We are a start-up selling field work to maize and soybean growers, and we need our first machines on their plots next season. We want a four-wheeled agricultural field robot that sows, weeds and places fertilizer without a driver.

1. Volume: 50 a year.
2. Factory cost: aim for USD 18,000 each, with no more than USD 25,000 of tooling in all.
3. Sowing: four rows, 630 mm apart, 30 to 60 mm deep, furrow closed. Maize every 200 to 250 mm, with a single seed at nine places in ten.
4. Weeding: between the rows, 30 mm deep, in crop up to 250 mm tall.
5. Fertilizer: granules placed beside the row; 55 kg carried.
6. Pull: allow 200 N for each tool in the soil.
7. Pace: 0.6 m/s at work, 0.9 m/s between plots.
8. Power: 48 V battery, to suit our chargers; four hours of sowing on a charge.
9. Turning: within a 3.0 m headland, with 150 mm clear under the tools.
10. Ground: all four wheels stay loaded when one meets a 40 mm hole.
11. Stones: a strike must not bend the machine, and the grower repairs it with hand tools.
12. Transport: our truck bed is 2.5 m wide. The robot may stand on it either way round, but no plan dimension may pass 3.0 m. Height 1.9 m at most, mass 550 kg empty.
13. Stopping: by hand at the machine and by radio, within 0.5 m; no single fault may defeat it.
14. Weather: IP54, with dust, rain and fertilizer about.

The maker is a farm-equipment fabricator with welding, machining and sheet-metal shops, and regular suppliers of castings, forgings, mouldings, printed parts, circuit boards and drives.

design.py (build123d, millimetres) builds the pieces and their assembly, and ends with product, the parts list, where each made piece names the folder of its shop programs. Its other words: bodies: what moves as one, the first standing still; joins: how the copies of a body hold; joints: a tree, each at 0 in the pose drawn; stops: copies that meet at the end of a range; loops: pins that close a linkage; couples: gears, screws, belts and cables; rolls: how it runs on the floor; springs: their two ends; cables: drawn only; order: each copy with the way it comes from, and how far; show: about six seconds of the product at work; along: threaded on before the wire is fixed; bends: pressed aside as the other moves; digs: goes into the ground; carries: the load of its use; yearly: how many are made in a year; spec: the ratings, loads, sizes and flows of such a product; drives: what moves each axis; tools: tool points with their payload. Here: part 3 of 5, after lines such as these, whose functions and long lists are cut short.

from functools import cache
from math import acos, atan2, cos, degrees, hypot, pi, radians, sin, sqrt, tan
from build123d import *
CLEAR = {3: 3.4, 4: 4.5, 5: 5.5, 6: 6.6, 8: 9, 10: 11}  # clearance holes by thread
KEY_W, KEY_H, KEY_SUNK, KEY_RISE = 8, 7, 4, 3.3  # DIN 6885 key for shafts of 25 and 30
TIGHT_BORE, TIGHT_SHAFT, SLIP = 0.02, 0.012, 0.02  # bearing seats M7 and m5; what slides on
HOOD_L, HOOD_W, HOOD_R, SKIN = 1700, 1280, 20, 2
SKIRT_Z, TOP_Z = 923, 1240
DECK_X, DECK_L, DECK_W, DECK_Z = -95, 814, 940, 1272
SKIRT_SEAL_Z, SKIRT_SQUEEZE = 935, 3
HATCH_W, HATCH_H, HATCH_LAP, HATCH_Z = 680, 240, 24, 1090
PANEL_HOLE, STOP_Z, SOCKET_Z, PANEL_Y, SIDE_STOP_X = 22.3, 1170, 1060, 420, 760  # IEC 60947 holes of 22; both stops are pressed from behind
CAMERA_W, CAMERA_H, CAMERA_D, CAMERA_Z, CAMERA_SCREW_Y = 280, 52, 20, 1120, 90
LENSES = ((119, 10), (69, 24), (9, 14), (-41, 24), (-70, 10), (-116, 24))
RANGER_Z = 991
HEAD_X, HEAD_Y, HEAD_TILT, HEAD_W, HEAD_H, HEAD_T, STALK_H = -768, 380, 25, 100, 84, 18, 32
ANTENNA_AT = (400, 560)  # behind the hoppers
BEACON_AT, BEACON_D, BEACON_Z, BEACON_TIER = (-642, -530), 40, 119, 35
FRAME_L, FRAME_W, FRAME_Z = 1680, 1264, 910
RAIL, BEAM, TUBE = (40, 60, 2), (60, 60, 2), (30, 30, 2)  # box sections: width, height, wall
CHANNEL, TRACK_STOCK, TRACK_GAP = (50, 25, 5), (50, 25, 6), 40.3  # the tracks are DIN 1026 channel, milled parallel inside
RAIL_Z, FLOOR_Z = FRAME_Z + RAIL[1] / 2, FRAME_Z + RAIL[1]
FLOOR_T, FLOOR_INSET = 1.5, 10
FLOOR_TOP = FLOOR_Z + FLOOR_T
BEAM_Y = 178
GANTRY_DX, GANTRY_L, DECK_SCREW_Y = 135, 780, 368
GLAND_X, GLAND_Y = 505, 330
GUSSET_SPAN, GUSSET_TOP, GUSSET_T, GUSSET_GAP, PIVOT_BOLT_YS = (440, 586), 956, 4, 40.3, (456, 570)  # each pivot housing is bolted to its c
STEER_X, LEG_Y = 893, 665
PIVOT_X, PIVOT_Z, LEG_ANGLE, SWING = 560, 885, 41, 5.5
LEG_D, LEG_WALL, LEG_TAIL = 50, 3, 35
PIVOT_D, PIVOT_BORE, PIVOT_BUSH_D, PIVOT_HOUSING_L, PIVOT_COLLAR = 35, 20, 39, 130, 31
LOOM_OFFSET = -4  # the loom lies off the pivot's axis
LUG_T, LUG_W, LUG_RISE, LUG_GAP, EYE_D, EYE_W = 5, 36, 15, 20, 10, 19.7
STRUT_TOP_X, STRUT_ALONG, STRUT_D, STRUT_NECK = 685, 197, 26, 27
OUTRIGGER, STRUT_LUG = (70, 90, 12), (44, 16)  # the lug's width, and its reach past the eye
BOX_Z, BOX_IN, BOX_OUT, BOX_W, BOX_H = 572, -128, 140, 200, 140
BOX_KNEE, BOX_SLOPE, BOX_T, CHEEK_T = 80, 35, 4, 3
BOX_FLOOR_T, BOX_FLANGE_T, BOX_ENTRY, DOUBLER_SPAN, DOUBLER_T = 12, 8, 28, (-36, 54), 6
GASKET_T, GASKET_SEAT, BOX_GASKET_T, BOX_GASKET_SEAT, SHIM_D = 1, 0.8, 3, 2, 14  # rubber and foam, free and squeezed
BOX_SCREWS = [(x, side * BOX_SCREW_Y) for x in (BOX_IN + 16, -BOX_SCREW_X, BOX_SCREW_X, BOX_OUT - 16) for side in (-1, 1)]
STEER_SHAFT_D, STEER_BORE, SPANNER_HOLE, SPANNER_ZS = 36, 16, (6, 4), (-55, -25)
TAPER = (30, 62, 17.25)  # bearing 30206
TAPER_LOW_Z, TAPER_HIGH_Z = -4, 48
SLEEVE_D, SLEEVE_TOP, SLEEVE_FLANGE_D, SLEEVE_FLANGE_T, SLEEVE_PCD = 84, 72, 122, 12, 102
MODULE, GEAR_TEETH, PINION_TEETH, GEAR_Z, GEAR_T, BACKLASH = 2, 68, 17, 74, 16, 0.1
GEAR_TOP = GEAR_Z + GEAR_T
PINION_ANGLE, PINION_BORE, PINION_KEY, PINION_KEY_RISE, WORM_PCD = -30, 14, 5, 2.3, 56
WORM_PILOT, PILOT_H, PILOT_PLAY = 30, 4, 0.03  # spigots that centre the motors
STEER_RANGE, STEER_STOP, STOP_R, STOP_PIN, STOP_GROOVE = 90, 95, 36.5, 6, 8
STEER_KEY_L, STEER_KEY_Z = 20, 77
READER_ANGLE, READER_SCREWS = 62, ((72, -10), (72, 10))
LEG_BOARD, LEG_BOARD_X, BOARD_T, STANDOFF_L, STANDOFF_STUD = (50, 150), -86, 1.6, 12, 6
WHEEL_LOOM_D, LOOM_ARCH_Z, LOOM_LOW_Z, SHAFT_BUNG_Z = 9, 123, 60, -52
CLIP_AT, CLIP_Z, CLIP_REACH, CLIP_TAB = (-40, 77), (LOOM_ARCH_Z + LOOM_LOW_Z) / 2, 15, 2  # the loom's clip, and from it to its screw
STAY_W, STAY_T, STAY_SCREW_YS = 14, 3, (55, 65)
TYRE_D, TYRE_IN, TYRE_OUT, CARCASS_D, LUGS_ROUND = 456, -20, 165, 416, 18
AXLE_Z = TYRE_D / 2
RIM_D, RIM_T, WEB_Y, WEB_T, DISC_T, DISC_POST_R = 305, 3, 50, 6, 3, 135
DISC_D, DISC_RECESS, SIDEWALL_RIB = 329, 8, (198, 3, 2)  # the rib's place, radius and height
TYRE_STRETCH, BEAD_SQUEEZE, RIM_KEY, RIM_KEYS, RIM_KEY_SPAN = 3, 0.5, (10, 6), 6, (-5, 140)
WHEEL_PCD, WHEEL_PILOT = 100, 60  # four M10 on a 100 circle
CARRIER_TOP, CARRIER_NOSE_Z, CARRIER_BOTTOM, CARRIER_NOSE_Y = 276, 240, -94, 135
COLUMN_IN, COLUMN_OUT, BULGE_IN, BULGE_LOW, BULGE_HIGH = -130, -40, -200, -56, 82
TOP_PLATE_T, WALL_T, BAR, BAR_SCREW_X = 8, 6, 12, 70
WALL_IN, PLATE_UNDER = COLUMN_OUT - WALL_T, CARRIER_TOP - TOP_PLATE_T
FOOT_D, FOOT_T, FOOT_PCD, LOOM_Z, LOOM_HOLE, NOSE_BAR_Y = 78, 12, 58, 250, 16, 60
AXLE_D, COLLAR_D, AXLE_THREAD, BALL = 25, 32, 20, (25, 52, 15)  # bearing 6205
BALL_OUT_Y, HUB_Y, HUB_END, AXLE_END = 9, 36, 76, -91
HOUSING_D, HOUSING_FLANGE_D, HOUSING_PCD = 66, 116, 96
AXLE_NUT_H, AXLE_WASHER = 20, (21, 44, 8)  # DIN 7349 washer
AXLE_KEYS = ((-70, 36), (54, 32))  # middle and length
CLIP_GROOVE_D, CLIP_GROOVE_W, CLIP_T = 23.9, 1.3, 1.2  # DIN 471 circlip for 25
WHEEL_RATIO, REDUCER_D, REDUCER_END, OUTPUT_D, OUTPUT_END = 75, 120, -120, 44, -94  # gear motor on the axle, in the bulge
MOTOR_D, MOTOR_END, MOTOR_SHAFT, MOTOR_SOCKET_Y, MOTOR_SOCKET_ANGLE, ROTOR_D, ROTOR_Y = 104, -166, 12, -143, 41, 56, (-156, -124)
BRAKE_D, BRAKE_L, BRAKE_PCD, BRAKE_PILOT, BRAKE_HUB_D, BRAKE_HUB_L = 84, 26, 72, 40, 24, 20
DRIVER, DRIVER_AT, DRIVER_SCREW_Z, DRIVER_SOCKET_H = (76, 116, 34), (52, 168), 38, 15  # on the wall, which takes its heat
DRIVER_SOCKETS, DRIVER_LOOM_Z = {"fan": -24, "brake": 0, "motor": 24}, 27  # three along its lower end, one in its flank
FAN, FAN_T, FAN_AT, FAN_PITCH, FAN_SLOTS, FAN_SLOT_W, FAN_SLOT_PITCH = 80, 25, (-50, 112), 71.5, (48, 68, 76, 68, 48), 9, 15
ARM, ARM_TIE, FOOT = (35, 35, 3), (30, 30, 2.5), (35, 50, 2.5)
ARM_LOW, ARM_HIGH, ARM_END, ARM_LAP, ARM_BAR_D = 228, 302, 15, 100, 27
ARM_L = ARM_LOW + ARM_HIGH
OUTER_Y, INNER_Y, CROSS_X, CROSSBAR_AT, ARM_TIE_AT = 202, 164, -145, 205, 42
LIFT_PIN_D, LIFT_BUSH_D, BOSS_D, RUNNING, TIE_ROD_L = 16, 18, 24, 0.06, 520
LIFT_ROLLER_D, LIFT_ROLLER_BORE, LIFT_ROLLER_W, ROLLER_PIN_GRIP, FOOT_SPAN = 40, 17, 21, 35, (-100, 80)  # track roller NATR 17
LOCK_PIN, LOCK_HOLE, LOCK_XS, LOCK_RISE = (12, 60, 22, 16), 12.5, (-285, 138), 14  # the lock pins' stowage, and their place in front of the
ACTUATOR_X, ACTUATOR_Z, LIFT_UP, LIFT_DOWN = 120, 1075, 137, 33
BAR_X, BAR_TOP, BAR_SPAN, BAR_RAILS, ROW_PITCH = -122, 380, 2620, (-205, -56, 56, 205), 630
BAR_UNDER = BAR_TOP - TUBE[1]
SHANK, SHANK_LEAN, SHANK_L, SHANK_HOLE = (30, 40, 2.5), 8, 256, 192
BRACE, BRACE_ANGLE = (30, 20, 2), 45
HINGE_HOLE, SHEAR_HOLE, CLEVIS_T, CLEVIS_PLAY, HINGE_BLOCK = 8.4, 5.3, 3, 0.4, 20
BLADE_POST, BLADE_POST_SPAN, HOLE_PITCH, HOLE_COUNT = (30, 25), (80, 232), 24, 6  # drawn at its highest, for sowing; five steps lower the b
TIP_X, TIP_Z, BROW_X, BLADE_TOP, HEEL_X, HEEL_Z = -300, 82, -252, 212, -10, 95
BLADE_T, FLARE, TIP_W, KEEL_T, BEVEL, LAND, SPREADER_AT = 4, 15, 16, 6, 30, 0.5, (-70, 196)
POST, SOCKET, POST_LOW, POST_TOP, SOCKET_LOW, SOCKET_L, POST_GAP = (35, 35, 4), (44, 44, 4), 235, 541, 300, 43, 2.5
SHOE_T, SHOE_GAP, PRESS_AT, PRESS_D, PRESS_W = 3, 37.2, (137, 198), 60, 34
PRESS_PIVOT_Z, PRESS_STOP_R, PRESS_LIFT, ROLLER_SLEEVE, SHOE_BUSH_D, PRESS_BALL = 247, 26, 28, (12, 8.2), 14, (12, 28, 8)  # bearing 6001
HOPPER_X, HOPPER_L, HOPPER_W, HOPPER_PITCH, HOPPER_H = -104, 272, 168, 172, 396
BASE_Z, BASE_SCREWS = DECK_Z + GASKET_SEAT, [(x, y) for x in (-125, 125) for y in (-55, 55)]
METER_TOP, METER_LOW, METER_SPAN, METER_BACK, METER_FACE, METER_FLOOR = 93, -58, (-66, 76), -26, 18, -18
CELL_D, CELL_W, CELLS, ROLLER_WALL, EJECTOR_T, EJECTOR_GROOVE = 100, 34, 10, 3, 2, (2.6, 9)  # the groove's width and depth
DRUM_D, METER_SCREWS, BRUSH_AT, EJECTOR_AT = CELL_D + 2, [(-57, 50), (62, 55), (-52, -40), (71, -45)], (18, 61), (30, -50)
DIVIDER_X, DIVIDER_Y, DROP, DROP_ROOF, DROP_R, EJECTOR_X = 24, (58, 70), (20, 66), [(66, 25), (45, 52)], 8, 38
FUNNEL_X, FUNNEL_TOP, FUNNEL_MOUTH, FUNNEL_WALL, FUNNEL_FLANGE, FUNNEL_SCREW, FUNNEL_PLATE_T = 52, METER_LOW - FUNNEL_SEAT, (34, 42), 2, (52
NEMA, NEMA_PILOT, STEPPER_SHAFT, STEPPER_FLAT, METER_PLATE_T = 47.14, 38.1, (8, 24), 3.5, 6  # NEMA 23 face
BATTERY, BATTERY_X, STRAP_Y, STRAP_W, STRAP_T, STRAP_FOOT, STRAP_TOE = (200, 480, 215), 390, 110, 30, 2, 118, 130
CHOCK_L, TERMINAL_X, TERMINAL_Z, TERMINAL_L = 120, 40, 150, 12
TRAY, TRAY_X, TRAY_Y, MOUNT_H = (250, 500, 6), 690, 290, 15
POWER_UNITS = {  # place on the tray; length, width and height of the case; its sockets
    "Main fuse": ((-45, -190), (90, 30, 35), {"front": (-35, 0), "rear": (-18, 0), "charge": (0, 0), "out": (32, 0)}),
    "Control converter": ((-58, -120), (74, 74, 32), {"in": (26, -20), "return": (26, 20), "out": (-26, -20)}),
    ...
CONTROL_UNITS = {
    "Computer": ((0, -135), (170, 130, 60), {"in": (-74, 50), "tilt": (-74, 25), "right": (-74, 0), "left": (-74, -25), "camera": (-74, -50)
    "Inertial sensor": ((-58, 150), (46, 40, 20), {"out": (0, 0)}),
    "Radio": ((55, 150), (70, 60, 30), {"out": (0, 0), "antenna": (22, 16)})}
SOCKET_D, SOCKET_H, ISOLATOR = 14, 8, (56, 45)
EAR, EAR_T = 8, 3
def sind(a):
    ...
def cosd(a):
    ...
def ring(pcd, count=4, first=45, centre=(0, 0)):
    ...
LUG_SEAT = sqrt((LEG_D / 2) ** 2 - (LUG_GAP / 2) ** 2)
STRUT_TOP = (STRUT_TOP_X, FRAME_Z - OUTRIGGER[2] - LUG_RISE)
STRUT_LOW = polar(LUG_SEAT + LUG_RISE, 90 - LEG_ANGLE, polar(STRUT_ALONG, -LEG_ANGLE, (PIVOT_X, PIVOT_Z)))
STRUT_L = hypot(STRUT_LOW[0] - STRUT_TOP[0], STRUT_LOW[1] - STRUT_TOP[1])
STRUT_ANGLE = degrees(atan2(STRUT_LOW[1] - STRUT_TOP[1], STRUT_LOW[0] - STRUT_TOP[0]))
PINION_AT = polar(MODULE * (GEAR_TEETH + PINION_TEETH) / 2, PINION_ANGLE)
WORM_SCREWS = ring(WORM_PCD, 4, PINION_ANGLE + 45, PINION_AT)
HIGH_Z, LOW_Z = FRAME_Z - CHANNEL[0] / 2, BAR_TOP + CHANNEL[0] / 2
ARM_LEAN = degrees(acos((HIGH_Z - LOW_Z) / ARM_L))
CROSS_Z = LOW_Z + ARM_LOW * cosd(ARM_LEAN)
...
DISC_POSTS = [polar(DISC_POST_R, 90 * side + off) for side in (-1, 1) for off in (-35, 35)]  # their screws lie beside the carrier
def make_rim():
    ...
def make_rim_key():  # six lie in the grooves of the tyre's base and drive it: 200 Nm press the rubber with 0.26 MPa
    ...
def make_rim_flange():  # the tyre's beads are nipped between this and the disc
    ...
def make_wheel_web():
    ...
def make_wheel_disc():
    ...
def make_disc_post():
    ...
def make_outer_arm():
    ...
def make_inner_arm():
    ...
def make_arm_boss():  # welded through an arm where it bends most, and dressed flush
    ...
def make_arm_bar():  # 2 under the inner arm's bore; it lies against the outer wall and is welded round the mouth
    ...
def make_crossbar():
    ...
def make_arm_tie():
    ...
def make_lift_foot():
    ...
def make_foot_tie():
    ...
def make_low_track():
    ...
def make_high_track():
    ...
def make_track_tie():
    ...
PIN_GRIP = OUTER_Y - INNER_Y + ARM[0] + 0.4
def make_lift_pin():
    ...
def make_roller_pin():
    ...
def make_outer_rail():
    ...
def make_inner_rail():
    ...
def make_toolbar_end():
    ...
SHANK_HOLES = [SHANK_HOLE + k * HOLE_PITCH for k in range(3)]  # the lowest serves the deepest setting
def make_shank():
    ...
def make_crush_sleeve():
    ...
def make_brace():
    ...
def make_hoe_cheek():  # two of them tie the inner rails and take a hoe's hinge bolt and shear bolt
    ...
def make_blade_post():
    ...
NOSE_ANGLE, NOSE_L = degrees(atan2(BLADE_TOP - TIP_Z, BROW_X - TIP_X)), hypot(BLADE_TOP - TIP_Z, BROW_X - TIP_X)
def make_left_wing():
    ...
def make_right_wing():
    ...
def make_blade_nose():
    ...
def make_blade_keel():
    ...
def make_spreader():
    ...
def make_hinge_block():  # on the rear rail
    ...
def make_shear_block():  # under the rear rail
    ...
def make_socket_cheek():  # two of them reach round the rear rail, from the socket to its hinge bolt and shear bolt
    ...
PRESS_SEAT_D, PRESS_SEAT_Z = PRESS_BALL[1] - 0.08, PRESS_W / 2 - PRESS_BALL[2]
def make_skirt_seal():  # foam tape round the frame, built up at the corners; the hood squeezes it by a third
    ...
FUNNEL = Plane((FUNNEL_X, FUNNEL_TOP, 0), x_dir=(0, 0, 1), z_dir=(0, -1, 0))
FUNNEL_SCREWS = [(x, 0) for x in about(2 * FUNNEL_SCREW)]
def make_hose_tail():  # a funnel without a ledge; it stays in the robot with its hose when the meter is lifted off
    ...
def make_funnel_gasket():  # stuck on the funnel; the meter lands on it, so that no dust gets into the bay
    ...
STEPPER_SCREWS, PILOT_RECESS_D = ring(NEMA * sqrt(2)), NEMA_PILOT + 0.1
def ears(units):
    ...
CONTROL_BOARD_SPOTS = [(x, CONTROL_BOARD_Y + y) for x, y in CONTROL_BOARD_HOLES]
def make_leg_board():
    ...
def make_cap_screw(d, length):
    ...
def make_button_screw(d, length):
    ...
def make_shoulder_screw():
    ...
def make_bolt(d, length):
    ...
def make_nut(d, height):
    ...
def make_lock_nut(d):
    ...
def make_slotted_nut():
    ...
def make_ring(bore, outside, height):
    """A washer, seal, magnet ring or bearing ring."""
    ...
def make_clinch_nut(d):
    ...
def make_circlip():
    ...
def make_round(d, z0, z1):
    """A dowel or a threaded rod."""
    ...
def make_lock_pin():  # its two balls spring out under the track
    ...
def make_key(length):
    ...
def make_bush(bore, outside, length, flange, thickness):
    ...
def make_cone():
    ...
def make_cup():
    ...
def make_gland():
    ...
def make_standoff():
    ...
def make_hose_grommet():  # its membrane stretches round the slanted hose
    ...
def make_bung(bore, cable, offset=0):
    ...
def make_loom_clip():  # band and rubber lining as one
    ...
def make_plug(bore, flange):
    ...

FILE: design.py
# Bought units

def strut_eye(x, reach):
    rod(22, *about(EYE_W), [(x, 0)], Plane.XZ)
    rod(12, *sorted((x, x + reach)), plane=Plane.YZ)
    drill([(x, 0)], EYE_D, Plane.XZ)


STRUT_BARREL = STRUT_L - 27


def make_strut():
    with BuildPart() as barrel:
        strut_eye(0, STRUT_NECK)
        rod(STRUT_D, STRUT_NECK, STRUT_BARREL, plane=Plane.YZ)
        rod(12.1, 35, STRUT_BARREL, plane=Plane.YZ, mode=CUT)
    return barrel.part


def make_strut_rod():
    with BuildPart() as piston:
        strut_eye(STRUT_L, 47 - STRUT_L)
    return piston.part


def make_actuator():
    with BuildPart() as case:
        strut_eye(0, 26)
        block((26, 66), about(44), (-72, 22), 4)
        rod(SOCKET_D, -22 - SOCKET_H, -22, [(46, -45)], Plane.XZ)
        rod(40, 66, 295, plane=Plane.YZ)
        rod(42, 66, 125, [(0, -50)], Plane.YZ)
        rod(20.1, 70, 295, plane=Plane.YZ, mode=CUT)
    return case.part


def make_actuator_rod():
    with BuildPart() as ram:
        strut_eye(ACTUATOR_L, -20)
        rod(20, 75 + LIFT_UP, ACTUATOR_L - 20, plane=Plane.YZ)
    return ram.part


WORM_X, WORM_H = 25, 56
WORM_HOLES = ring(WORM_PCD, 4, PINION_ANGLE + 45)


def make_steering_motor():
    with BuildPart() as motor:
        rod(70, 0, WORM_H)
        rod(WORM_PILOT, -PILOT_H, 0)
        rod(34, -42, 28, [(WORM_X, WORM_H / 2)], Plane.XZ)  # worm barrel
        rod(52, -108, -42, [(WORM_X, WORM_H / 2)], Plane.XZ)  # motor
        rod(40, -118, -108, [(WORM_X, WORM_H / 2)], Plane.XZ)  # encoder
        block((WORM_X - 36, WORM_X - 18), (102, 118), [WORM_H / 2 + z for z in about(16)], 2)  # socket
        rod(6, 0, 10, WORM_HOLES, mode=CUT)
        rod(20.1, 15, WORM_H, mode=CUT)
    return motor.part


def make_steering_motor_shaft():
    with BuildPart() as shaft:
        seat = GEAR_Z - BOX_FLOOR_T
        rod(20, 15, seat)
        rod(PINION_BORE, seat, seat + GEAR_T - 0.5)
        block((0, PINION_BORE / 2 + 2), about(PINION_KEY), (seat + 1, seat + GEAR_T - 2))
        rod(5, seat + 2, seat + GEAR_T, mode=CUT)
    return shaft.part


def make_reader():
    with BuildPart() as head:
        block((50, 64), about(22), (0, GEAR_Z - BOX_FLOOR_T - 4), 2)
        block((60, 77), about(30), (0, 4), 2)
        drill(READER_SCREWS, CLEAR[4])
    return head.part


OUTPUT_FACE, BRAKE_SCREWS, BRAKE_SOCKET_Y = WALL_IN - PILOT_H - 0.5, ring(BRAKE_PCD), MOTOR_END - BRAKE_L / 2


def make_wheel_motor():  # reducer and motor in one case
    with BuildPart() as motor:
        turn(stepped(MOTOR_END - 2, [(BRAKE_PILOT, MOTOR_END), (MOTOR_D, REDUCER_END), (REDUCER_D, WALL_IN)],
                     [(MOTOR_SHAFT + 0.1, OUTPUT_END - 0.1), (OUTPUT_D + 0.1, OUTPUT_FACE - 2.9), (OUTPUT_D - 5.9, OUTPUT_FACE), (HOUSING_D + PILOT_PLAY, WALL_IN)]))
        rod(ROTOR_D + 1, ROTOR_Y[0] - 0.5, ROTOR_Y[1] + 0.5, mode=CUT)
        rod(8, WALL_IN - 18, WALL_IN, ring(HOUSING_PCD), mode=CUT)
        rod(4, MOTOR_END, MOTOR_END + 12, BRAKE_SCREWS, mode=CUT)
        rod(16, MOTOR_D / 2 - 4, MOTOR_D / 2 + 6, plane=Plane((0, 0, MOTOR_SOCKET_Y), z_dir=(sind(MOTOR_SOCKET_ANGLE), cosd(MOTOR_SOCKET_ANGLE), 0)))  # socket
    return motor.part


def make_reducer_output():  # a keyed hollow shaft
    with BuildPart() as output:
        turn(stepped(OUTPUT_END, [(OUTPUT_D, OUTPUT_FACE - 3), (OUTPUT_D - 6, OUTPUT_FACE)], [(0, AXLE_END - 1), (AXLE_D, OUTPUT_FACE)]))
        keyway(AXLE_D, (AXLE_END - 1, OUTPUT_FACE))
    return output.part


BRAKE_HUB_Z, SHAFT_FLAT = (MOTOR_END - 3 - BRAKE_HUB_L, MOTOR_END - 3), MOTOR_SHAFT / 2 - 1


def make_wheel_motor_shaft():  # with the rotor; its tail has a flat for the brake's hub
    with BuildPart() as shaft:
        rod(MOTOR_SHAFT, BRAKE_HUB_Z[0], OUTPUT_END - 0.2)
        rod(ROTOR_D, *ROTOR_Y)
        block((SHAFT_FLAT, MOTOR_SHAFT), about(MOTOR_SHAFT), BRAKE_HUB_Z, mode=CUT)
    return shaft.part


def make_brake():
    with BuildPart() as brake:
        turn(stepped(MOTOR_END - BRAKE_L, [(BRAKE_D, MOTOR_END)], [(0, BRAKE_HUB_Z[0] - 0.5), (BRAKE_HUB_D + 0.6, MOTOR_END - 2.5), (BRAKE_PILOT + PILOT_PLAY, MOTOR_END)]))
        rod(CLEAR[4], MOTOR_END - BRAKE_L, MOTOR_END, BRAKE_SCREWS, mode=CUT)
        block((BRAKE_D / 2 - 4, BRAKE_D / 2 + 6), about(14), [BRAKE_SOCKET_Y + z for z in about(14)], 2)  # socket
        block((BULGE_LOW + SKIN + 1, 4 - BRAKE_D / 2), about(12), [BRAKE_SOCKET_Y + z for z in (1, 5)], 2)  # release lever
    return brake.part


def make_brake_hub():
    with BuildPart() as hub:
        rod(BRAKE_HUB_D, *BRAKE_HUB_Z)
        with BuildSketch(Plane.XY.offset(BRAKE_HUB_Z[0])):
            Circle(MOTOR_SHAFT / 2)
            with Locations((SHAFT_FLAT + 1, 0)):
                Rectangle(2, MOTOR_SHAFT, mode=CUT)
        extrude(amount=BRAKE_HUB_L, mode=CUT)
    return hub.part


def make_wheel_driver():
    width, length, height = DRIVER
    with BuildPart() as driver:
        block(about(width), about(length), (0, height), 2)
        with Locations((0, 0, height)), GridLocations(10, 0, 7, 1):
            Box(5, length, 16, mode=CUT)
        rod(6, 0, 10, [(0, y) for y in about(2 * DRIVER_SCREW_Z)], mode=CUT)
        rod(16, length / 2, length / 2 + SOCKET_H, [(x, DRIVER_SOCKET_H) for x in DRIVER_SOCKETS.values()], Plane.XZ)
        rod(18, -width / 2 - SOCKET_H, -width / 2, [(DRIVER_LOOM_Z, DRIVER_SOCKET_H)], Plane.YZ)
    return driver.part


def make_fan():
    with BuildPart() as fan:
        block(about(FAN), about(FAN), (0, FAN_T), 4)
        drill([(0, 0)], FAN - 4)
        rod(32, 2, FAN_T)
        with BuildSketch(Plane.XY.offset(FAN_T - 2)):
            for d in (62, 47):
                Circle(d / 2)
                Circle(d / 2 - 1.5, mode=CUT)
            with PolarLocations(0, 2, 0, 180):
                Rectangle(FAN - 2, 4)
        extrude(amount=2)
        drill(ring(FAN_PITCH * sqrt(2)), CLEAR[4])
    return fan.part


def make_tyre():
    middle, half = (TYRE_IN + TYRE_OUT) / 2, (TYRE_OUT - TYRE_IN) / 2
    with BuildPart() as lug:
        with BuildSketch(Plane.YZ.offset(CARCASS_D / 2 - 14)):
            RectangleRounded(42, 82, 10, rotation=22)
        extrude(amount=(TYRE_D - CARCASS_D) / 2 + 14, taper=14)
    with BuildPart() as tyre:
        with BuildSketch(Plane.XZ):
            with BuildLine():
                bead, rebate = (RIM_D - TYRE_STRETCH) / 2, (DISC_D + 1) / 2
                inner, outer = TYRE_IN + DISC_T - BEAD_SQUEEZE, RIM_END + BEAD_SQUEEZE
                Polyline((CARCASS_D / 2 - 6, TYRE_IN), (rebate, TYRE_IN), (rebate, inner), (bead, inner), (bead, outer), (rebate, outer), (rebate, TYRE_OUT), (CARCASS_D / 2 - 6, TYRE_OUT))
                ThreePointArc((CARCASS_D / 2 - 6, TYRE_OUT), (CARCASS_D / 2 + 2, middle), (CARCASS_D / 2 - 6, TYRE_IN))
            make_face()
        revolve(axis=Axis.Z)
        with Locations((0, 0, middle + half / 2)), PolarLocations(0, LUGS_ROUND):
            add(lug.part)
        with Locations((0, 0, middle - half / 2)), PolarLocations(0, LUGS_ROUND, 180 / LUGS_ROUND):
            add(mirror(lug.part, Plane.XY, mode=Mode.PRIVATE))
        rod(TYRE_D, TYRE_IN, TYRE_OUT, mode=COMMON)
        at, radius, height = SIDEWALL_RIB
        with Locations((0, 0, TYRE_IN + radius - height), (0, 0, TYRE_OUT - radius + height)):
            Torus(at, radius)
        with Locations((0, 0, TYRE_IN)), PolarLocations(RIM_D / 2, RIM_KEYS, RIM_KEY_ANGLES[0]):  # grooves for the rim's keys
            Box(2 * RIM_KEY[1] + 1, RIM_KEY[0], TYRE_OUT - TYRE_IN, align=STANDING, mode=CUT)
    return tyre.part


def make_stepper():
    with BuildPart() as motor:
        block(about(57), about(57), (0, 56), 4)
        for x, y in STEPPER_SCREWS:
            block(sorted((x * 0.8, x * 1.3)), sorted((y * 0.8, y * 1.3)), (5, 56), mode=CUT)
        rod(NEMA_PILOT, -1.6, 0)
        drill(STEPPER_SCREWS, 5)
        rod(STEPPER_SHAFT[0] + 0.1, -2, 30, mode=CUT)
        block(about(16), about(8), (56, 58), 1)  # socket
    return motor.part


def make_stepper_shaft():
    with BuildPart() as shaft:
        d, length = STEPPER_SHAFT
        rod(d - SLIP, -length, 30)
        block((STEPPER_FLAT, d), about(d), (-length, -3), mode=CUT)
    return shaft.part


def make_brush():
    with BuildPart() as brush:
        x, y = BRUSH_AT
        tips = [(u, sqrt((CELL_D / 2 + 0.6) ** 2 - u ** 2)) for u in (x - 6, DIVIDER_X - 0.2)]
        extrude(outline([*tips, (DIVIDER_X - 0.2, DIVIDER_Y[1]), (x - 6, y + 4)]), 1 + METER_FLOOR - METER_FACE)
        rod(4, -10, 0, [BRUSH_AT], mode=CUT)
    return brush.part

def make_battery():
    with BuildPart() as battery:
        block(about(BATTERY[0]), about(BATTERY[1]), (0, BATTERY[2]), 8)
        fillet(battery.edges().group_by(Axis.Z)[-1], 4)
        rod(22, -BATTERY[1] / 2 - TERMINAL_L, -BATTERY[1] / 2, [(-TERMINAL_X, TERMINAL_Z), (TERMINAL_X, TERMINAL_Z)], Plane.XZ)
    return battery.part


def make_unit(name):
    """A cased electrical unit with two ears; converters and the computer have fins"""
    at, (length, width, height), sockets = (POWER_UNITS | CONTROL_UNITS)[name]
    with BuildPart() as unit:
        block(about(length + 4 * EAR), about(min(width, 24)), (0, EAR_T), 3)
        if name == "Contactor":
            rod(width, 0, height)
        else:
            block(about(length), about(width), (0, height), 4)
        if "converter" in name or name == "Computer":
            with Locations((0, 0, height)), GridLocations(0, 9, 1, int(width / 9)):
                Box(length - 44, 5, 16, mode=CUT)
        rod(SOCKET_D, height, height + SOCKET_H, sockets.values())
        drill([(x, 0) for x in about(length + 2 * EAR)], CLEAR[5])
    return unit.part


ISOLATOR_STUDS = {"in": (-16, -14), "out": (16, -14), "control": (0, 16)}


def make_isolator():
    with BuildPart() as switch:
        block(about(ISOLATOR[0]), about(ISOLATOR[0]), (-ISOLATOR[1], 0), 6)
        rod(SOCKET_D, -ISOLATOR[1] - SOCKET_H, -ISOLATOR[1], ISOLATOR_STUDS.values())
        rod(22, 0, 14)
        block(about(6), about(20), (14, 38), 2)  # key
    return switch.part


def make_camera():
    with BuildPart() as camera:
        with BuildSketch():
            SlotOverall(CAMERA_W, CAMERA_H)
        extrude(amount=CAMERA_D)
        fillet(camera.edges().group_by(Axis.Z)[-1], 4)
        for y, d in LENSES:
            rod(d, CAMERA_D - 4, CAMERA_D, [(-y, 0)], mode=CUT)
        rod(14, -10, 0)  # socket
        rod(5, 0, 10, [(-CAMERA_SCREW_Y, 0), (CAMERA_SCREW_Y, 0)], mode=CUT)
    return camera.part


def make_ranger():
    with BuildPart() as sensor:
        turn(stepped(-30, [(16, 0), (24, 14)], edge=2))
    return sensor.part


HEAD_PLANE = Plane((-4, 0, 10), x_dir=(0, -1, 0), z_dir=(-cosd(HEAD_TILT), 0, -sind(HEAD_TILT)))


def make_head():
    with BuildPart() as head:
        extrude(panel(*about(HEAD_W), 0, HEAD_H, 4, HEAD_PLANE), HEAD_T / 2, both=True)
        rod(18, 0, 22)
        extrude(panel(*about(HEAD_W - 8), 4, HEAD_H - 4, 2, HEAD_PLANE.offset(HEAD_T / 2 - 2)), 12, mode=CUT)
        rod(10, 0, 13, mode=CUT)
    return head.part


def make_head_face():
    with BuildPart() as face:
        extrude(panel(*about(HEAD_W - 8), 4, HEAD_H - 4, 2, HEAD_PLANE.offset(HEAD_T / 2 - 2)), 2.5)
        with Locations(HEAD_PLANE.offset(HEAD_T / 2 + 0.5)), Locations((0, HEAD_H / 2)), GridLocations(21, 18, 4, 4):
            Cone(7, 4, 2, align=STANDING)
    return face.part


BEACON_SCREWS, BEACON_BOSS_H = ring(48, 3, -30), 9


def make_beacon_foot():
    with BuildPart() as foot:
        turn([(0, -14), (8, -14), (8, 0), (32, 0), (32, 6), (13, 9), (13, 15), (0, 15)])
        rod(12, 0, BEACON_BOSS_H, BEACON_SCREWS)
    return foot.part


def make_beacon_screw():
    with BuildPart() as head:
        turn(stepped(0, [(9, 4)], edge=1.2))
        hexagon(3, 1.5, 4, CUT)
    return head.part


def make_beacon_tier(height):
    with BuildPart() as tier:
        turn(stepped(0, [(BEACON_D, height)], edge=1))
    return tier.part


def make_beacon_base():
    with BuildPart() as base:
        turn([(0, 66), (12, 66), (15, 98), (BEACON_D / 2, 102), (BEACON_D / 2, BEACON_Z), (0, BEACON_Z)])
    return base.part


def make_stop_button():
    with BuildPart() as button:
        turn([(0, -40), (11, -40), (11, 0), (15, 0), (15, 8), (9, 8), (9, 16), (20, 16), (20, 23), (13, 29), (0, 30)])
    return button.part


def make_antenna():
    with BuildPart() as antenna:
        turn(stepped(-14, [(16, 0), (32, 12), (14, 30), (9, 110)], edge=1.5))
    return antenna.part


def make_charge_socket():
    with BuildPart() as socket:
        turn(stepped(-24, [(22, 0), (34, 4), (28, 20)], edge=1))
    return socket.part


# Places

X, Y, Z = Vector(1, 0, 0), Vector(0, 1, 0), Vector(0, 0, 1)
SIDES = (-1, 1)


def lying(x, y, z, angle):
    """Its x rises by the angle above +x."""
    return Location((x, y, z), (0, -angle, 0))


def facing(at, way, across=None):
    """Its z points the way given."""
    return Location(Plane(at, x_dir=across, z_dir=way))


def turned(x, y, z, angle):
    return Location((x, y, z), (0, 0, angle))


def each(frames, *places):
    return [frame * place for frame in frames for place in places]


def on_level(spots, z, way=Z):
    return [facing((x, y, z), way) for x, y in spots]


def on_wall(spots, y, way):
    return [facing((x, y, z), way) for x, z in spots]


LEGS = [turned(0, b * LEG_Y, 0, 90 - 90 * a) for a, b in CORNERS.values()]
PIVOTS = [facing((a * PIVOT_X, b * LEG_Y, PIVOT_Z), -b * Y, (a * cosd(LEG_ANGLE), 0, -sind(LEG_ANGLE))) for a, b in CORNERS.values()]
BOXES = each(LEGS, Pos(STEER_X, 0, BOX_Z))
CARRIERS = [turned(a * STEER_X, b * LEG_Y, AXLE_Z, 90 - 90 * b) for a, b in CORNERS.values()]
AXLES = each(CARRIERS, facing((0, 0, 0), Y, Z))
FANS, DRIVERS = (each(CARRIERS, facing((x, WALL_IN, z), -Y, X)) for x, z in (FAN_AT, DRIVER_AT))
LEG_LINE = lying(PIVOT_X, 0, PIVOT_Z, -LEG_ANGLE)
STRUT_LINE = lying(STRUT_TOP[0], 0, STRUT_TOP[1], STRUT_ANGLE)
LUG_PAIR = [Pos(0, side * (LUG_GAP + LUG_T) / 2, 0) for side in SIDES]
EYE_FACE = LUG_GAP / 2 + LUG_T
STRUT_EYES = [facing((a * x, b * LEG_Y, z), b * Y) for a, b in CORNERS.values() for x, z in (STRUT_TOP, STRUT_LOW)]
ACTUATOR_EYES = on_wall([(ACTUATOR_X, ACTUATOR_Z), ROD_EYE], 0, -Y)
PINION_TURN = PINION_ANGLE * (1 + GEAR_TEETH / PINION_TEETH) + 180 - 180 / PINION_TEETH
PINIONS = each(BOXES, turned(*PINION_AT, 0, PINION_TURN))
TAPERS = each(BOXES, Pos(0, 0, TAPER_LOW_Z), facing((0, 0, GEAR_HUB_Z), -Z))
BALLS = each(AXLES, Pos(0, 0, WALL_IN), Pos(0, 0, BALL_OUT_Y))
COVER_SCREWS = [facing((side * BAR_SCREW_X, y, z), way) for y, z, way in ((COLUMN_IN, TOP_BAR[1], -Y), (LOW_BAR[0], CARRIER_BOTTOM, -Z), (NOSE_BAR_Y, CARRIER_NOSE_Z, -Z)) for side in SIDES]
OUTER, INNER = lying(HANGER_X, 0, HIGH_Z, ARM_LEAN - 90), lying(FOOT_X, 0, LOW_Z, 90 - ARM_LEAN)
LIFT_PIVOTS = [facing((x, 0, z), side * Y) for x, z in ((HANGER_X, HIGH_Z), (CROSS_X, CROSS_Z), (FOOT_X, LOW_Z)) for side in SIDES]
PIN_HEAD = OUTER_Y + ARM[0] / 2 + 0.2
LIFT_ROLLERS = [line * facing((ARM_L, side * (y + 0.5), 0), side * Y) for line, y in ((OUTER, OUTER_Y + ARM[0] / 2), (INNER, ARM_BAR_Y + ARM_BAR_D / 2)) for side in SIDES]
ACTUATOR_LINE = lying(ACTUATOR_X, 0, ACTUATOR_Z, ACTUATOR_ANGLE)
RAIL_MIDDLE = BAR_TOP - TUBE[1] / 2
ROWS = [Pos(0, y, 0) for y in BLADE_YS]
SHANKS = each(ROWS, lying(SHANK_X, 0, BAR_UNDER, SHANK_LEAN - 90))
SEEDERS = [Pos(POST_X, y, 0) for y in SEED_YS]
HOE_HINGES, HOE_SHEARS = (each(ROWS, *on_wall([at], 0, -Y)) for at in (HOE_HINGE, HOE_SHEAR))
SEED_HINGES, SEED_SHEARS = ([facing((POST_X + x, y, z), y * Y) for y in SEED_YS] for x, z in (SEED_HINGE, SEED_SHEAR))
HOE_GRIP, SEED_GRIP = (SHANK[0] + CLEVIS_PLAY) / 2 + CLEVIS_T, SOCKET[0] / 2 + CLEVIS_T
PRESSES = each(SEEDERS, facing((PRESS_AT[0], 0, PRESS_AT[1]), Y))
PRESS_PIVOTS = each(SEEDERS, facing((0, 0, PRESS_PIVOT_Z), Y))
SLEEVES = [place for both_ends in zip(PRESS_PIVOTS, PRESSES) for place in both_ends]
PRESS_BALLS = each(PRESSES, facing((0, 0, -PRESS_SEAT_Z), -Z), Pos(0, 0, PRESS_SEAT_Z))
BASES = [Pos(HOPPER_X, y, BASE_Z) for y in HOPPER_YS]
HOPPERS = each(BASES, Pos(0, 0, SKIN + GASKET_SEAT))
METERS = [facing((HOPPER_X, y, METER_Z), y * X, y * Y) for y in HOPPER_YS]
METER_PLATES = each(METERS, Pos(0, 0, METER_FACE))
STEPPERS = each(METER_PLATES, Pos(0, 0, METER_PLATE_T))
GLANDS = [Pos(a * GLAND_X, b * GLAND_Y, FLOOR_TOP) for a, b in CORNERS.values()]
POWER_TRAY, CONTROL_TRAY = Pos(TRAY_X, TRAY_Y, TRAY_Z), Pos(TRAY_X, -TRAY_Y, TRAY_Z)
UNITS = {name: plate * Pos(*at, TRAY[2]) for plate, units in ((POWER_TRAY, POWER_UNITS), (CONTROL_TRAY, CONTROL_UNITS)) for name, (at, size, sockets) in units.items()}
UNIT_SCREWS = each([POWER_TRAY], *on_level(ears(POWER_UNITS), TRAY[2] + EAR_T)) + each([CONTROL_TRAY], *on_level(ears(CONTROL_UNITS), TRAY[2] + EAR_T))
STANDOFFS = each(BOXES, *on_level(LEG_BOARD_SPOTS, BOX_FLOOR_T)) + each([CONTROL_TRAY], *on_level(CONTROL_BOARD_SPOTS, TRAY[2]))
STRAPS = [Pos(a * BATTERY_X, b * STRAP_Y, FLOOR_TOP) for a in SIDES for b in SIDES]
PIVOT_BOLTS, PIVOT_GRIP = [facing((a * PIVOT_X, b * y, RAIL_Z), a * X, Y) for a, b in CORNERS.values() for y in PIVOT_BOLT_YS], GUSSET_GAP / 2 + GUSSET_T
END_X = HOOD_L / 2 - SKIN
CAMERA = facing((-END_X, 0, CAMERA_Z), -X, -Y)
HATCH = facing((END_X, 0, HATCH_Z), X, Y)
STOPS = [facing((END_X, -PANEL_Y, STOP_Z), X), facing((SIDE_STOP_X, HOOD_W / 2, STOP_Z), Y)]
SWITCH = facing((END_X - SKIN, PANEL_Y, STOP_Z), X, Y)
CHARGE = facing((END_X, PANEL_Y, SOCKET_Z), X)
RANGER = facing((-END_X, 0, RANGER_Z), -X)
STALKS = [Pos(HEAD_X, side * HEAD_Y, TOP_Z) for side in SIDES]
BEACON = Pos(*BEACON_AT, TOP_Z)
ANTENNA = Pos(*ANTENNA_AT, TOP_Z)
BEHIND_SKIN = facing((0, 0, -SKIN), -Z)


def copies(piece, places):
    return [place * piece for place in places]


if __name__ == "__main__":
    assembly = Compound(children=[
        *copies(make_side_rail(), [turned(0, s * (FRAME_W - RAIL[0]) / 2, RAIL_Z, 90 - 90 * s) for s in SIDES]),  # Side rail
        *copies(make_end_rail(), [turned(s * (FRAME_L - RAIL[0]) / 2, 0, RAIL_Z, -90 * s) for s in SIDES]),  # End rail
        *copies(make_cross_rail(), [turned(s * PIVOT_X, 0, RAIL_Z, 90) for s in SIDES]),  # Cross rail
        *copies(make_lift_beam(), [Pos(0, s * BEAM_Y, RAIL_Z) for s in SIDES]),  # Lift beam
        turned(TIE_X, 0, RAIL_Z, 90) * make_beam_tie(),  # Beam tie-1
        Pos(0, 0, FLOOR_Z) * make_floor(),  # Floor-1
        *copies(make_gantry_post(), [lying(HOPPER_X + a * GANTRY_DX, b * BEAM_Y, DECK_Z - SKIN - CHANNEL[2], -90) for a in SIDES for b in SIDES]),  # Gantry post
        *copies(make_gantry_rail(), [facing((HOPPER_X + s * GANTRY_DX, 0, DECK_Z - SKIN), -Z, s * Y) for s in SIDES]),  # Gantry rail
        *copies(make_funnel_plate(), [turned(HOPPER_X, 0, FUNNEL_PLATE_Z - FUNNEL_PLATE_T, 90 - 90 * s) for s in SIDES]),  # Funnel plate
        *copies(make_hose_tail(), METERS),  # Hose tail
        *copies(make_funnel_gasket(), each(METERS, Location(FUNNEL))),  # Funnel gasket
        *copies(make_cap_screw(4, 8), each(each(METERS, Location(FUNNEL)), *on_level(FUNNEL_SCREWS, 0, -Z))),  # Funnel screw
        lying(TIE_X, 0, FLOOR_Z, 90) * make_actuator_post(),  # Actuator post-1
        *copies(make_outrigger(), [Pos(a * STRUT_TOP_X, b * (LEG_Y + 22 - OUTRIGGER[1] / 2), FRAME_Z - OUTRIGGER[2]) for a, b in CORNERS.values()]),  # Outrigger
        *copies(make_strut_lug(), each(each(LEGS, lying(STRUT_TOP[0], 0, STRUT_TOP[1], 180)), *LUG_PAIR)),  # Strut lug
        *copies(make_lug(), each([lying(ACTUATOR_X, 0, ACTUATOR_Z, 90)], *LUG_PAIR)),  # Frame lug
        *copies(make_pivot_housing(), each(PIVOTS, Pos(0, 0, PIVOT_COLLAR + 2))),  # Pivot housing
        *copies(make_gusset(), [facing((a * PIVOT_X + s * (GUSSET_GAP + GUSSET_T) / 2, 0, 0), b * X, b * Y) for a, b in CORNERS.values() for s in SIDES]),  # Gusset
        *copies(make_crush_sleeve(), each(PIVOT_BOLTS, lying(0, 0, 0, 90))),  # Rail sleeve
        *copies(make_bolt(10, 65), each(PIVOT_BOLTS, Pos(0, 0, PIVOT_GRIP))),  # Gusset bolt
        *copies(make_lock_nut(10), each(PIVOT_BOLTS, facing((0, 0, -PIVOT_GRIP), -Z))),  # Gusset nut
        *copies(make_bush(PIVOT_D, PIVOT_BUSH_D, 26, 47, 2), each(PIVOTS, facing((0, 0, PIVOT_COLLAR + 2), -Z), Pos(0, 0, PIVOT_COLLAR + 2 + PIVOT_HOUSING_L))),  # Pivot bush
        *copies(make_lift_foot(), [Pos(HANGER_X, s * INNER_Y, HIGH_Z) for s in SIDES]),  # Lift hanger
        *copies(make_high_track(), [facing((0, s * HIGH_TRACK_BACK, HIGH_Z), -s * Y, X) for s in SIDES]),  # High track
        *copies(make_clinch_nut(6), on_level(STRAP_SCREWS, FLOOR_Z, -Z)),  # Floor nut
        *copies(make_gland(), GLANDS),  # Gland
        *copies(make_nut(16, 8), each(GLANDS, facing((0, 0, -FLOOR_T), -Z))),  # Gland nut
        *copies(make_hose_grommet(), [turned(HOPPER_X, y, FLOOR_TOP, 180 * (y < 0)) for y in HOSE_YS]),  # Hose grommet
        *copies(make_apron(), [facing((0, 0, FLOOR_Z - GASKET_T / 2), s * Z, X) for s in SIDES]),  # Apron
        Pos(0, 0, SKIRT_SEAL_Z) * make_skirt_seal(),  # Skirt seal-1

        *copies(make_leg_tube(), each(LEGS, LEG_LINE)),  # Leg tube
        *copies(make_pivot_shaft(), PIVOTS),  # Pivot shaft
        *copies(make_slotted_nut(), each(PIVOTS, Pos(0, 0, PIVOT_END + 3))),  # Pivot nut
        *copies(make_ring(30.5, 46, 3), each(PIVOTS, Pos(0, 0, PIVOT_END))),  # Pivot washer
        *copies(make_bung(PIVOT_BORE, 10, LOOM_OFFSET), each(PIVOTS, Pos(0, 0, PIVOT_END + 15))),  # Loom bung
        *copies(make_plug(LEG_D - 2 * LEG_WALL, LEG_D - 1), each(LEGS, LEG_LINE * facing((-LEG_TAIL, 0, 0), -X))),  # Leg plug
        *copies(make_lug(), each(each(LEGS, LEG_LINE * Pos(STRUT_ALONG, 0, LUG_SEAT + LUG_RISE)), *LUG_PAIR)),  # Leg lug
        *copies(make_strut(), each(LEGS, STRUT_LINE)),  # Strut
        *copies(make_strut_rod(), each(LEGS, STRUT_LINE)),  # Strut rod
        *copies(make_shoulder_screw(), each(STRUT_EYES + ACTUATOR_EYES, Pos(0, 0, EYE_FACE))),  # Eye bolt
        *copies(make_lock_nut(8), each(STRUT_EYES + ACTUATOR_EYES, facing((0, 0, -EYE_FACE), -Z))),  # Eye nut

        *copies(make_box_shell(), BOXES),  # Box shell
        *copies(make_box_doubler(), each(BOXES, Location(SLOPE.offset(-BOX_T - DOUBLER_T)))),  # Box doubler
        *copies(make_bush(BOX_ENTRY - 4, BOX_ENTRY, BOX_T + 1, BOX_ENTRY + 4, 1.5), each(BOXES, Location(SLOPE) * facing((0, 0, -BOX_T), -Z))),  # Box grommet
        *copies(make_box_cheek(), each(BOXES, *[Pos(0, s * (BOX_W - CHEEK_T) / 2, 0) for s in SIDES])),  # Box cheek
        *copies(make_box_flange(), each(BOXES, Pos(0, 0, BOX_FLOOR_T + BOX_GASKET_SEAT))),  # Box flange
        *copies(make_box_gasket(), each(BOXES, Pos(0, 0, BOX_FLOOR_T))),  # Box gasket
        *copies(make_ring(8.1, SHIM_D, BOX_GASKET_SEAT), each(BOXES, *on_level(BOX_SCREWS, BOX_FLOOR_T))),  # Box shim
        *copies(make_box_floor(), BOXES),  # Box floor
        *copies(make_cap_screw(8, 25), each(BOXES, *on_level(BOX_SCREWS, 0, -Z))),  # Box screw
        *copies(make_sleeve(), BOXES),  # Sleeve
        *copies(make_cap_screw(8, 20), each(BOXES, *on_level(ring(SLEEVE_PCD, 4, 0), BOX_FLOOR_T))),  # Sleeve screw
        *copies(make_round(STOP_PIN + TIGHT_SHAFT, 0, 20), each(BOXES, Pos(-STOP_R, 0, SLEEVE_TOP - STOP_PIN_DEPTH))),  # Stop pin
        *copies(make_ring(STEER_SHAFT_D, TAPER[1], 7), each(BOXES, Pos(0, 0, -SLEEVE_FLANGE_T))),  # Steering seal
        *copies(make_cup(), TAPERS),  # Bearing cup
        *copies(make_cone(), TAPERS),  # Bearing cone
        *copies(make_steering_shaft(), BOXES),  # Steering shaft
        *copies(make_bung(STEER_BORE, WHEEL_LOOM_D), each(BOXES, Pos(0, 0, SHAFT_BUNG_Z))),  # Shaft bung
        *copies(make_bush(STEER_BORE - 3, STEER_BORE, 6, STEER_BORE + 4, 1.5), each(BOXES, Pos(0, 0, SHAFT_TOP))),  # Shaft grommet
        *copies(make_loom_stay(), each(BOXES, Pos(STAY_X, 0, BOX_FLOOR_T))),  # Loom stay
        *copies(make_cap_screw(4, 12), each(BOXES, *on_level(STAY_SPOTS, BOX_FLOOR_T + STAY_T))),  # Stay screw
        *copies(make_loom_clip(), each(BOXES, Pos(*CLIP_AT, CLIP_Z))),  # Loom clip
        *copies(make_cap_screw(4, 6), each(BOXES, facing((STAY_X, STAY_Y - CLIP_TAB, CLIP_Z), -Y))),  # Clip screw
        *copies(make_key(STEER_KEY_L), each(BOXES, Pos(TAPER[0] / 2 - KEY_SUNK, 0, STEER_KEY_Z))),  # Steering key
        *copies(make_steering_gear(), BOXES),  # Steering gear
        *copies(make_ring(104, 124, 3), each(BOXES, Pos(0, 0, GEAR_Z - 3))),  # Encoder ring
        *copies(make_slotted_nut(), each(BOXES, Pos(0, 0, GEAR_TOP))),  # Steering nut
        *copies(make_reader(), each(BOXES, turned(0, 0, BOX_FLOOR_T, READER_ANGLE))),  # Encoder head
        *copies(make_cap_screw(4, 12), each(BOXES, *on_level(READER_SPOTS, BOX_FLOOR_T + 4))),  # Encoder screw
        *copies(make_steering_motor(), each(BOXES, Pos(*PINION_AT, BOX_FLOOR_T))),  # Steering motor
        *copies(make_steering_motor_shaft(), each(PINIONS, Pos(0, 0, BOX_FLOOR_T))),  # Steering motor shaft
        *copies(make_button_screw(6, 20), each(BOXES, *on_level(WORM_SCREWS, 0, -Z))),  # Steering motor screw
        *copies(make_pinion(), each(PINIONS, Pos(0, 0, GEAR_Z))),  # Pinion
        *copies(make_ring(5.3, 20, 1.5), each(PINIONS, Pos(0, 0, GEAR_TOP))),  # Pinion washer
        *copies(make_cap_screw(5, 12), each(PINIONS, Pos(0, 0, GEAR_TOP + 1.5))),  # Pinion screw
        *copies(make_leg_board(), each(BOXES, Pos(LEG_BOARD_X, 0, BOX_FLOOR_T + STANDOFF_L))),  # Leg board
        *copies(make_standoff(), STANDOFFS),  # Standoff
        *copies(make_button_screw(3, 6), each(STANDOFFS, Pos(0, 0, STANDOFF_L + BOARD_T))),  # Board screw

        *copies(make_carrier_top(), each(CARRIERS, Pos(0, 0, PLATE_UNDER))),  # Carrier top
        *copies(make_carrier_wall(), each(CARRIERS, facing((0, COLUMN_OUT, 0), -Y, X))),  # Carrier wall
        *copies(make_bush(WHEEL_LOOM_D + 0.2, LOOM_HOLE, WALL_T, LOOM_HOLE + 4, 1.5), each(CARRIERS, facing((0, WALL_IN, LOOM_Z), -Y))),  # Wall grommet
        *copies(make_carrier_cheek(), each(CARRIERS, *[Pos(s * (BOX_W - CHEEK_T) / 2, 0, 0) for s in SIDES])),  # Carrier cheek
        *copies(make_carrier_nose(), CARRIERS),  # Carrier nose
        *copies(make_cover_bar(), each(CARRIERS, facing((0, *TOP_BAR), Y, X), Pos(0, *LOW_BAR), Pos(0, *NOSE_BAR))),  # Cover bar
        *copies(make_cap_screw(8, 20), each(CARRIERS, *on_level(ring(FOOT_PCD), PLATE_UNDER - FOOT_T, -Z))),  # Shaft screw
        *copies(make_carrier_cover(), CARRIERS),  # Carrier cover
        *copies(make_button_screw(5, 12), each(CARRIERS, *COVER_SCREWS)),  # Cover screw
        *copies(make_axle_housing(), AXLES),  # Axle housing
        *copies(make_cap_screw(8, 30), each(AXLES, *on_level(ring(HOUSING_PCD), COLUMN_OUT + 10))),  # Housing screw
        *copies(make_ring(34, BALL[1], BALL[2]), BALLS),  # Outer ring
        *copies(make_ring(BALL[0], 33.6, BALL[2]), BALLS),  # Inner ring
        *copies(make_axle_spacer(), AXLES),  # Axle spacer
        *copies(make_ring(COLLAR_D, BALL[1], 7), each(AXLES, Pos(0, 0, HOUSING_END - 7))),  # Axle seal
        *copies(make_axle(), AXLES),  # Axle
        *copies(make_key(AXLE_KEYS[0][1]), each(AXLES, Pos(AXLE_D / 2 - KEY_SUNK, 0, AXLE_KEYS[0][0]))),  # Drive key
        *copies(make_key(AXLE_KEYS[1][1]), each(AXLES, Pos(AXLE_D / 2 - KEY_SUNK, 0, AXLE_KEYS[1][0]))),  # Hub key

        *copies(make_circlip(), each(AXLES, Pos(0, 0, WALL_IN - CLIP_T))),  # Axle clip
        *copies(make_hub(), AXLES),  # Hub
        *copies(make_ring(*AXLE_WASHER), each(AXLES, Pos(0, 0, HUB_END))),  # Axle washer
        *copies(make_lock_nut(AXLE_THREAD), each(AXLES, Pos(0, 0, HUB_END + AXLE_WASHER[2]))),  # Axle nut
        *copies(make_wheel_motor(), AXLES),  # Wheel motor
        *copies(make_wheel_motor_shaft(), AXLES),  # Wheel motor shaft
        *copies(make_reducer_output(), AXLES),  # Reducer output
        *copies(make_brake(), AXLES),  # Brake
        *copies(make_brake_hub(), AXLES),  # Brake hub
        *copies(make_cap_screw(4, 35), each(AXLES, *on_level(BRAKE_SCREWS, MOTOR_END - BRAKE_L, -Z))),  # Brake screw
        *copies(make_wheel_driver(), DRIVERS),  # Wheel driver
        *copies(make_button_screw(6, 14), each(CARRIERS, *on_wall(DRIVER_SCREWS, COLUMN_OUT, Y))),  # Drive screw
        *copies(make_fan(), FANS),  # Fan
        *copies(make_cap_screw(4, 30), each(CARRIERS, *on_wall(FAN_SCREWS, WALL_IN - FAN_T, -Y))),  # Fan screw

        *copies(make_tyre(), AXLES),  # Tyre
        *copies(make_rim(), AXLES),  # Rim
        *copies(make_rim_key(), each(AXLES, *[Rot(0, 0, angle) * facing(((RIM_D + RIM_KEY[1]) / 2, 0, 0), X, Z) for angle in RIM_KEY_ANGLES])),  # Rim key
        *copies(make_rim_flange(), each(AXLES, Pos(0, 0, TYRE_IN))),  # Rim flange
        *copies(make_wheel_web(), each(AXLES, Pos(0, 0, WEB_Y))),  # Wheel web
        *copies(make_bolt(10, 16), each(AXLES, *on_level(ring(WHEEL_PCD), WEB_Y + WEB_T))),  # Wheel bolt
        *copies(make_wheel_disc(), each(AXLES, Pos(0, 0, RIM_END))),  # Wheel disc
        *copies(make_disc_post(), each(AXLES, *on_level(DISC_POSTS, WEB_Y + WEB_T))),  # Disc post
        *copies(make_button_screw(6, 16), each(AXLES, *on_level(DISC_POSTS, WEB_Y, -Z))),  # Disc screw

        *copies(make_outer_arm(), [OUTER * Pos(0, s * OUTER_Y, 0) for s in SIDES]),  # Outer arm
        OUTER * turned(CROSSBAR_AT, 0, 0, 90) * make_crossbar(),  # Crossbar-1
        *copies(make_lug(), each([OUTER * Pos(CROSSBAR_AT, 0, ARM_TIE[1] / 2 + LUG_RISE)], *LUG_PAIR)),  # Crossbar lug
        *copies(make_inner_arm(), [INNER * Pos(0, s * INNER_Y, 0) for s in SIDES]),  # Inner arm
        *copies(make_arm_bar(), [INNER * Pos(0, s * ARM_BAR_Y, 0) for s in SIDES]),  # Arm bar
        INNER * turned(ARM_TIE_AT, 0, 0, 90) * make_arm_tie(),  # Arm tie-1
        *copies(make_arm_boss(), [turned(CROSS_X, s * y, CROSS_Z, 90) for y in (OUTER_Y, INNER_Y) for s in SIDES]),  # Arm boss
        *copies(make_bush(LIFT_PIN_D, LIFT_BUSH_D, ARM[0] - 1, 24, 1), each(LIFT_PIVOTS, facing((0, 0, OUTER_Y - ARM[0] / 2), -Z), Pos(0, 0, INNER_Y + ARM[0] / 2))),  # Lift bush
        *copies(make_lift_pin(), each(LIFT_PIVOTS, Pos(0, 0, PIN_HEAD))),  # Lift pin
        *copies(make_ring(10.5, 25, 4), each(LIFT_PIVOTS, facing((0, 0, PIN_HEAD - PIN_GRIP), -Z))),  # Lift washer
        *copies(make_lock_nut(10), each(LIFT_PIVOTS, facing((0, 0, PIN_HEAD - PIN_GRIP - 4), -Z))),  # Lift nut
        *copies(make_roller_pin(), LIFT_ROLLERS),  # Roller pin
        *copies(make_ring(LIFT_ROLLER_BORE, LIFT_ROLLER_D, LIFT_ROLLER_W), LIFT_ROLLERS),  # Lift roller
        ACTUATOR_LINE * make_actuator(),  # Actuator-1
        ACTUATOR_LINE * make_actuator_rod(),  # Actuator rod-1

        *copies(make_outer_rail(), [turned(BAR_X + x, 0, RAIL_MIDDLE, -90 * s) for s, x in zip(SIDES, BAR_RAILS[::3])]),  # Outer rail
        *copies(make_inner_rail(), [turned(BAR_X + x, 0, RAIL_MIDDLE, 90) for x in BAR_RAILS[1:3]]),  # Inner rail
        *copies(make_toolbar_end(), [turned(BAR_X, s * (BAR_SPAN - TUBE[0]) / 2, RAIL_MIDDLE, 90 - 90 * s) for s in SIDES]),  # Toolbar end
        *copies(make_lift_foot(), [Pos(FOOT_X, s * OUTER_Y, LOW_Z) for s in SIDES]),  # Lift foot
        turned(BAR_X + BAR_RAILS[0], 0, BAR_TOP + TUBE[1] / 2, 90) * make_foot_tie(),  # Foot tie-1
        *copies(make_low_track(), [facing((0, s * TRACK_BACK, LOW_Z), -s * Y, X) for s in SIDES]),  # Low track
        turned(TRACK_TIE_X, 0, LOW_Z, 90) * make_track_tie(),  # Track tie-1
        facing((TRACK_TIE_X, TIE_ROD_L / 2, LOW_Z), Y) * make_round(10, -TIE_ROD_L, 0),  # Tie rod-1
        *copies(make_lock_nut(10), [facing((TRACK_TIE_X, s * TRACK_BACK, LOW_Z), s * Y) for s in SIDES]),  # Tie nut
        *copies(make_lock_pin(), [Pos(LOCK_XS[0], s * (TRACK_BACK - LOCK_RISE), LOW_Z + CHANNEL[0] / 2) for s in SIDES]),  # Lock pin
        *copies(make_hoe_cheek(), each(ROWS, *[Pos(0, s * (HOE_GRIP - CLEVIS_T / 2), 0) for s in SIDES])),  # Hoe cheek
        *copies(make_cap_screw(8, 50), each(HOE_HINGES, Pos(0, 0, HOE_GRIP))),  # Hoe hinge bolt
        *copies(make_lock_nut(8), each(HOE_HINGES, facing((0, 0, -HOE_GRIP), -Z))),  # Hoe hinge nut
        *copies(make_bolt(5, 45), each(HOE_SHEARS, Pos(0, 0, HOE_GRIP))),  # Hoe shear bolt
        *copies(make_lock_nut(5), each(HOE_SHEARS, facing((0, 0, -HOE_GRIP), -Z))),  # Hoe shear nut
        *copies(make_shank(), SHANKS),  # Shank
        *copies(make_crush_sleeve(), each(SHANKS, *[lying(x, 0, 0, 90) for x in SHANK_HOLES])),  # Crush sleeve
        *copies(make_brace(), each(ROWS, lying(BRACE_X, 0, BAR_UNDER, BRACE_ANGLE))),  # Brace
        *copies(make_blade_post(), each(SHANKS, Pos(0, 0, -(SHANK[1] + BLADE_POST[1]) / 2))),  # Blade post
        *copies(make_blade_keel(), ROWS),  # Blade keel
        *copies(make_blade_nose(), each(ROWS, lying(TIP_X, 0, TIP_Z, NOSE_ANGLE))),  # Blade nose
        *copies(make_left_wing(), each(ROWS, turned(TIP_X, -TIP_W / 2, TIP_Z, -FLARE) * Location(Plane.XZ.offset(-BLADE_T)))),  # Left wing
        *copies(make_right_wing(), each(ROWS, turned(TIP_X, TIP_W / 2, TIP_Z, FLARE) * Location(Plane.XZ))),  # Right wing
        *copies(make_spreader(), each(ROWS, turned(SPREADER_AT[0], 0, SPREADER_AT[1], -90))),  # Spreader
        *copies(make_bolt(10, 60), each(SHANKS, *[Pos(x, 0, SHANK[1] / 2) for x in SHANK_HOLES[:2]])),  # Blade bolt
        *copies(make_hinge_block(), each(SEEDERS, turned(SEED_HINGE[0], 0, SEED_HINGE[1], 90))),  # Hinge block
        *copies(make_shear_block(), each(SEEDERS, turned(SEED_SHEAR[0], 0, SEED_SHEAR[1], 90))),  # Shear block
        *copies(make_socket_cheek(), each(SEEDERS, *[Pos(0, s * (SEED_GRIP - CLEVIS_T / 2), 0) for s in SIDES])),  # Socket cheek
        *copies(make_cap_screw(8, 65), each(SEED_HINGES, Pos(0, 0, SEED_GRIP))),  # Socket hinge bolt
        *copies(make_lock_nut(8), each(SEED_HINGES, facing((0, 0, -SEED_GRIP), -Z))),  # Socket hinge nut
        *copies(make_bolt(5, 60), each(SEED_SHEARS, Pos(0, 0, SEED_GRIP))),  # Socket shear bolt
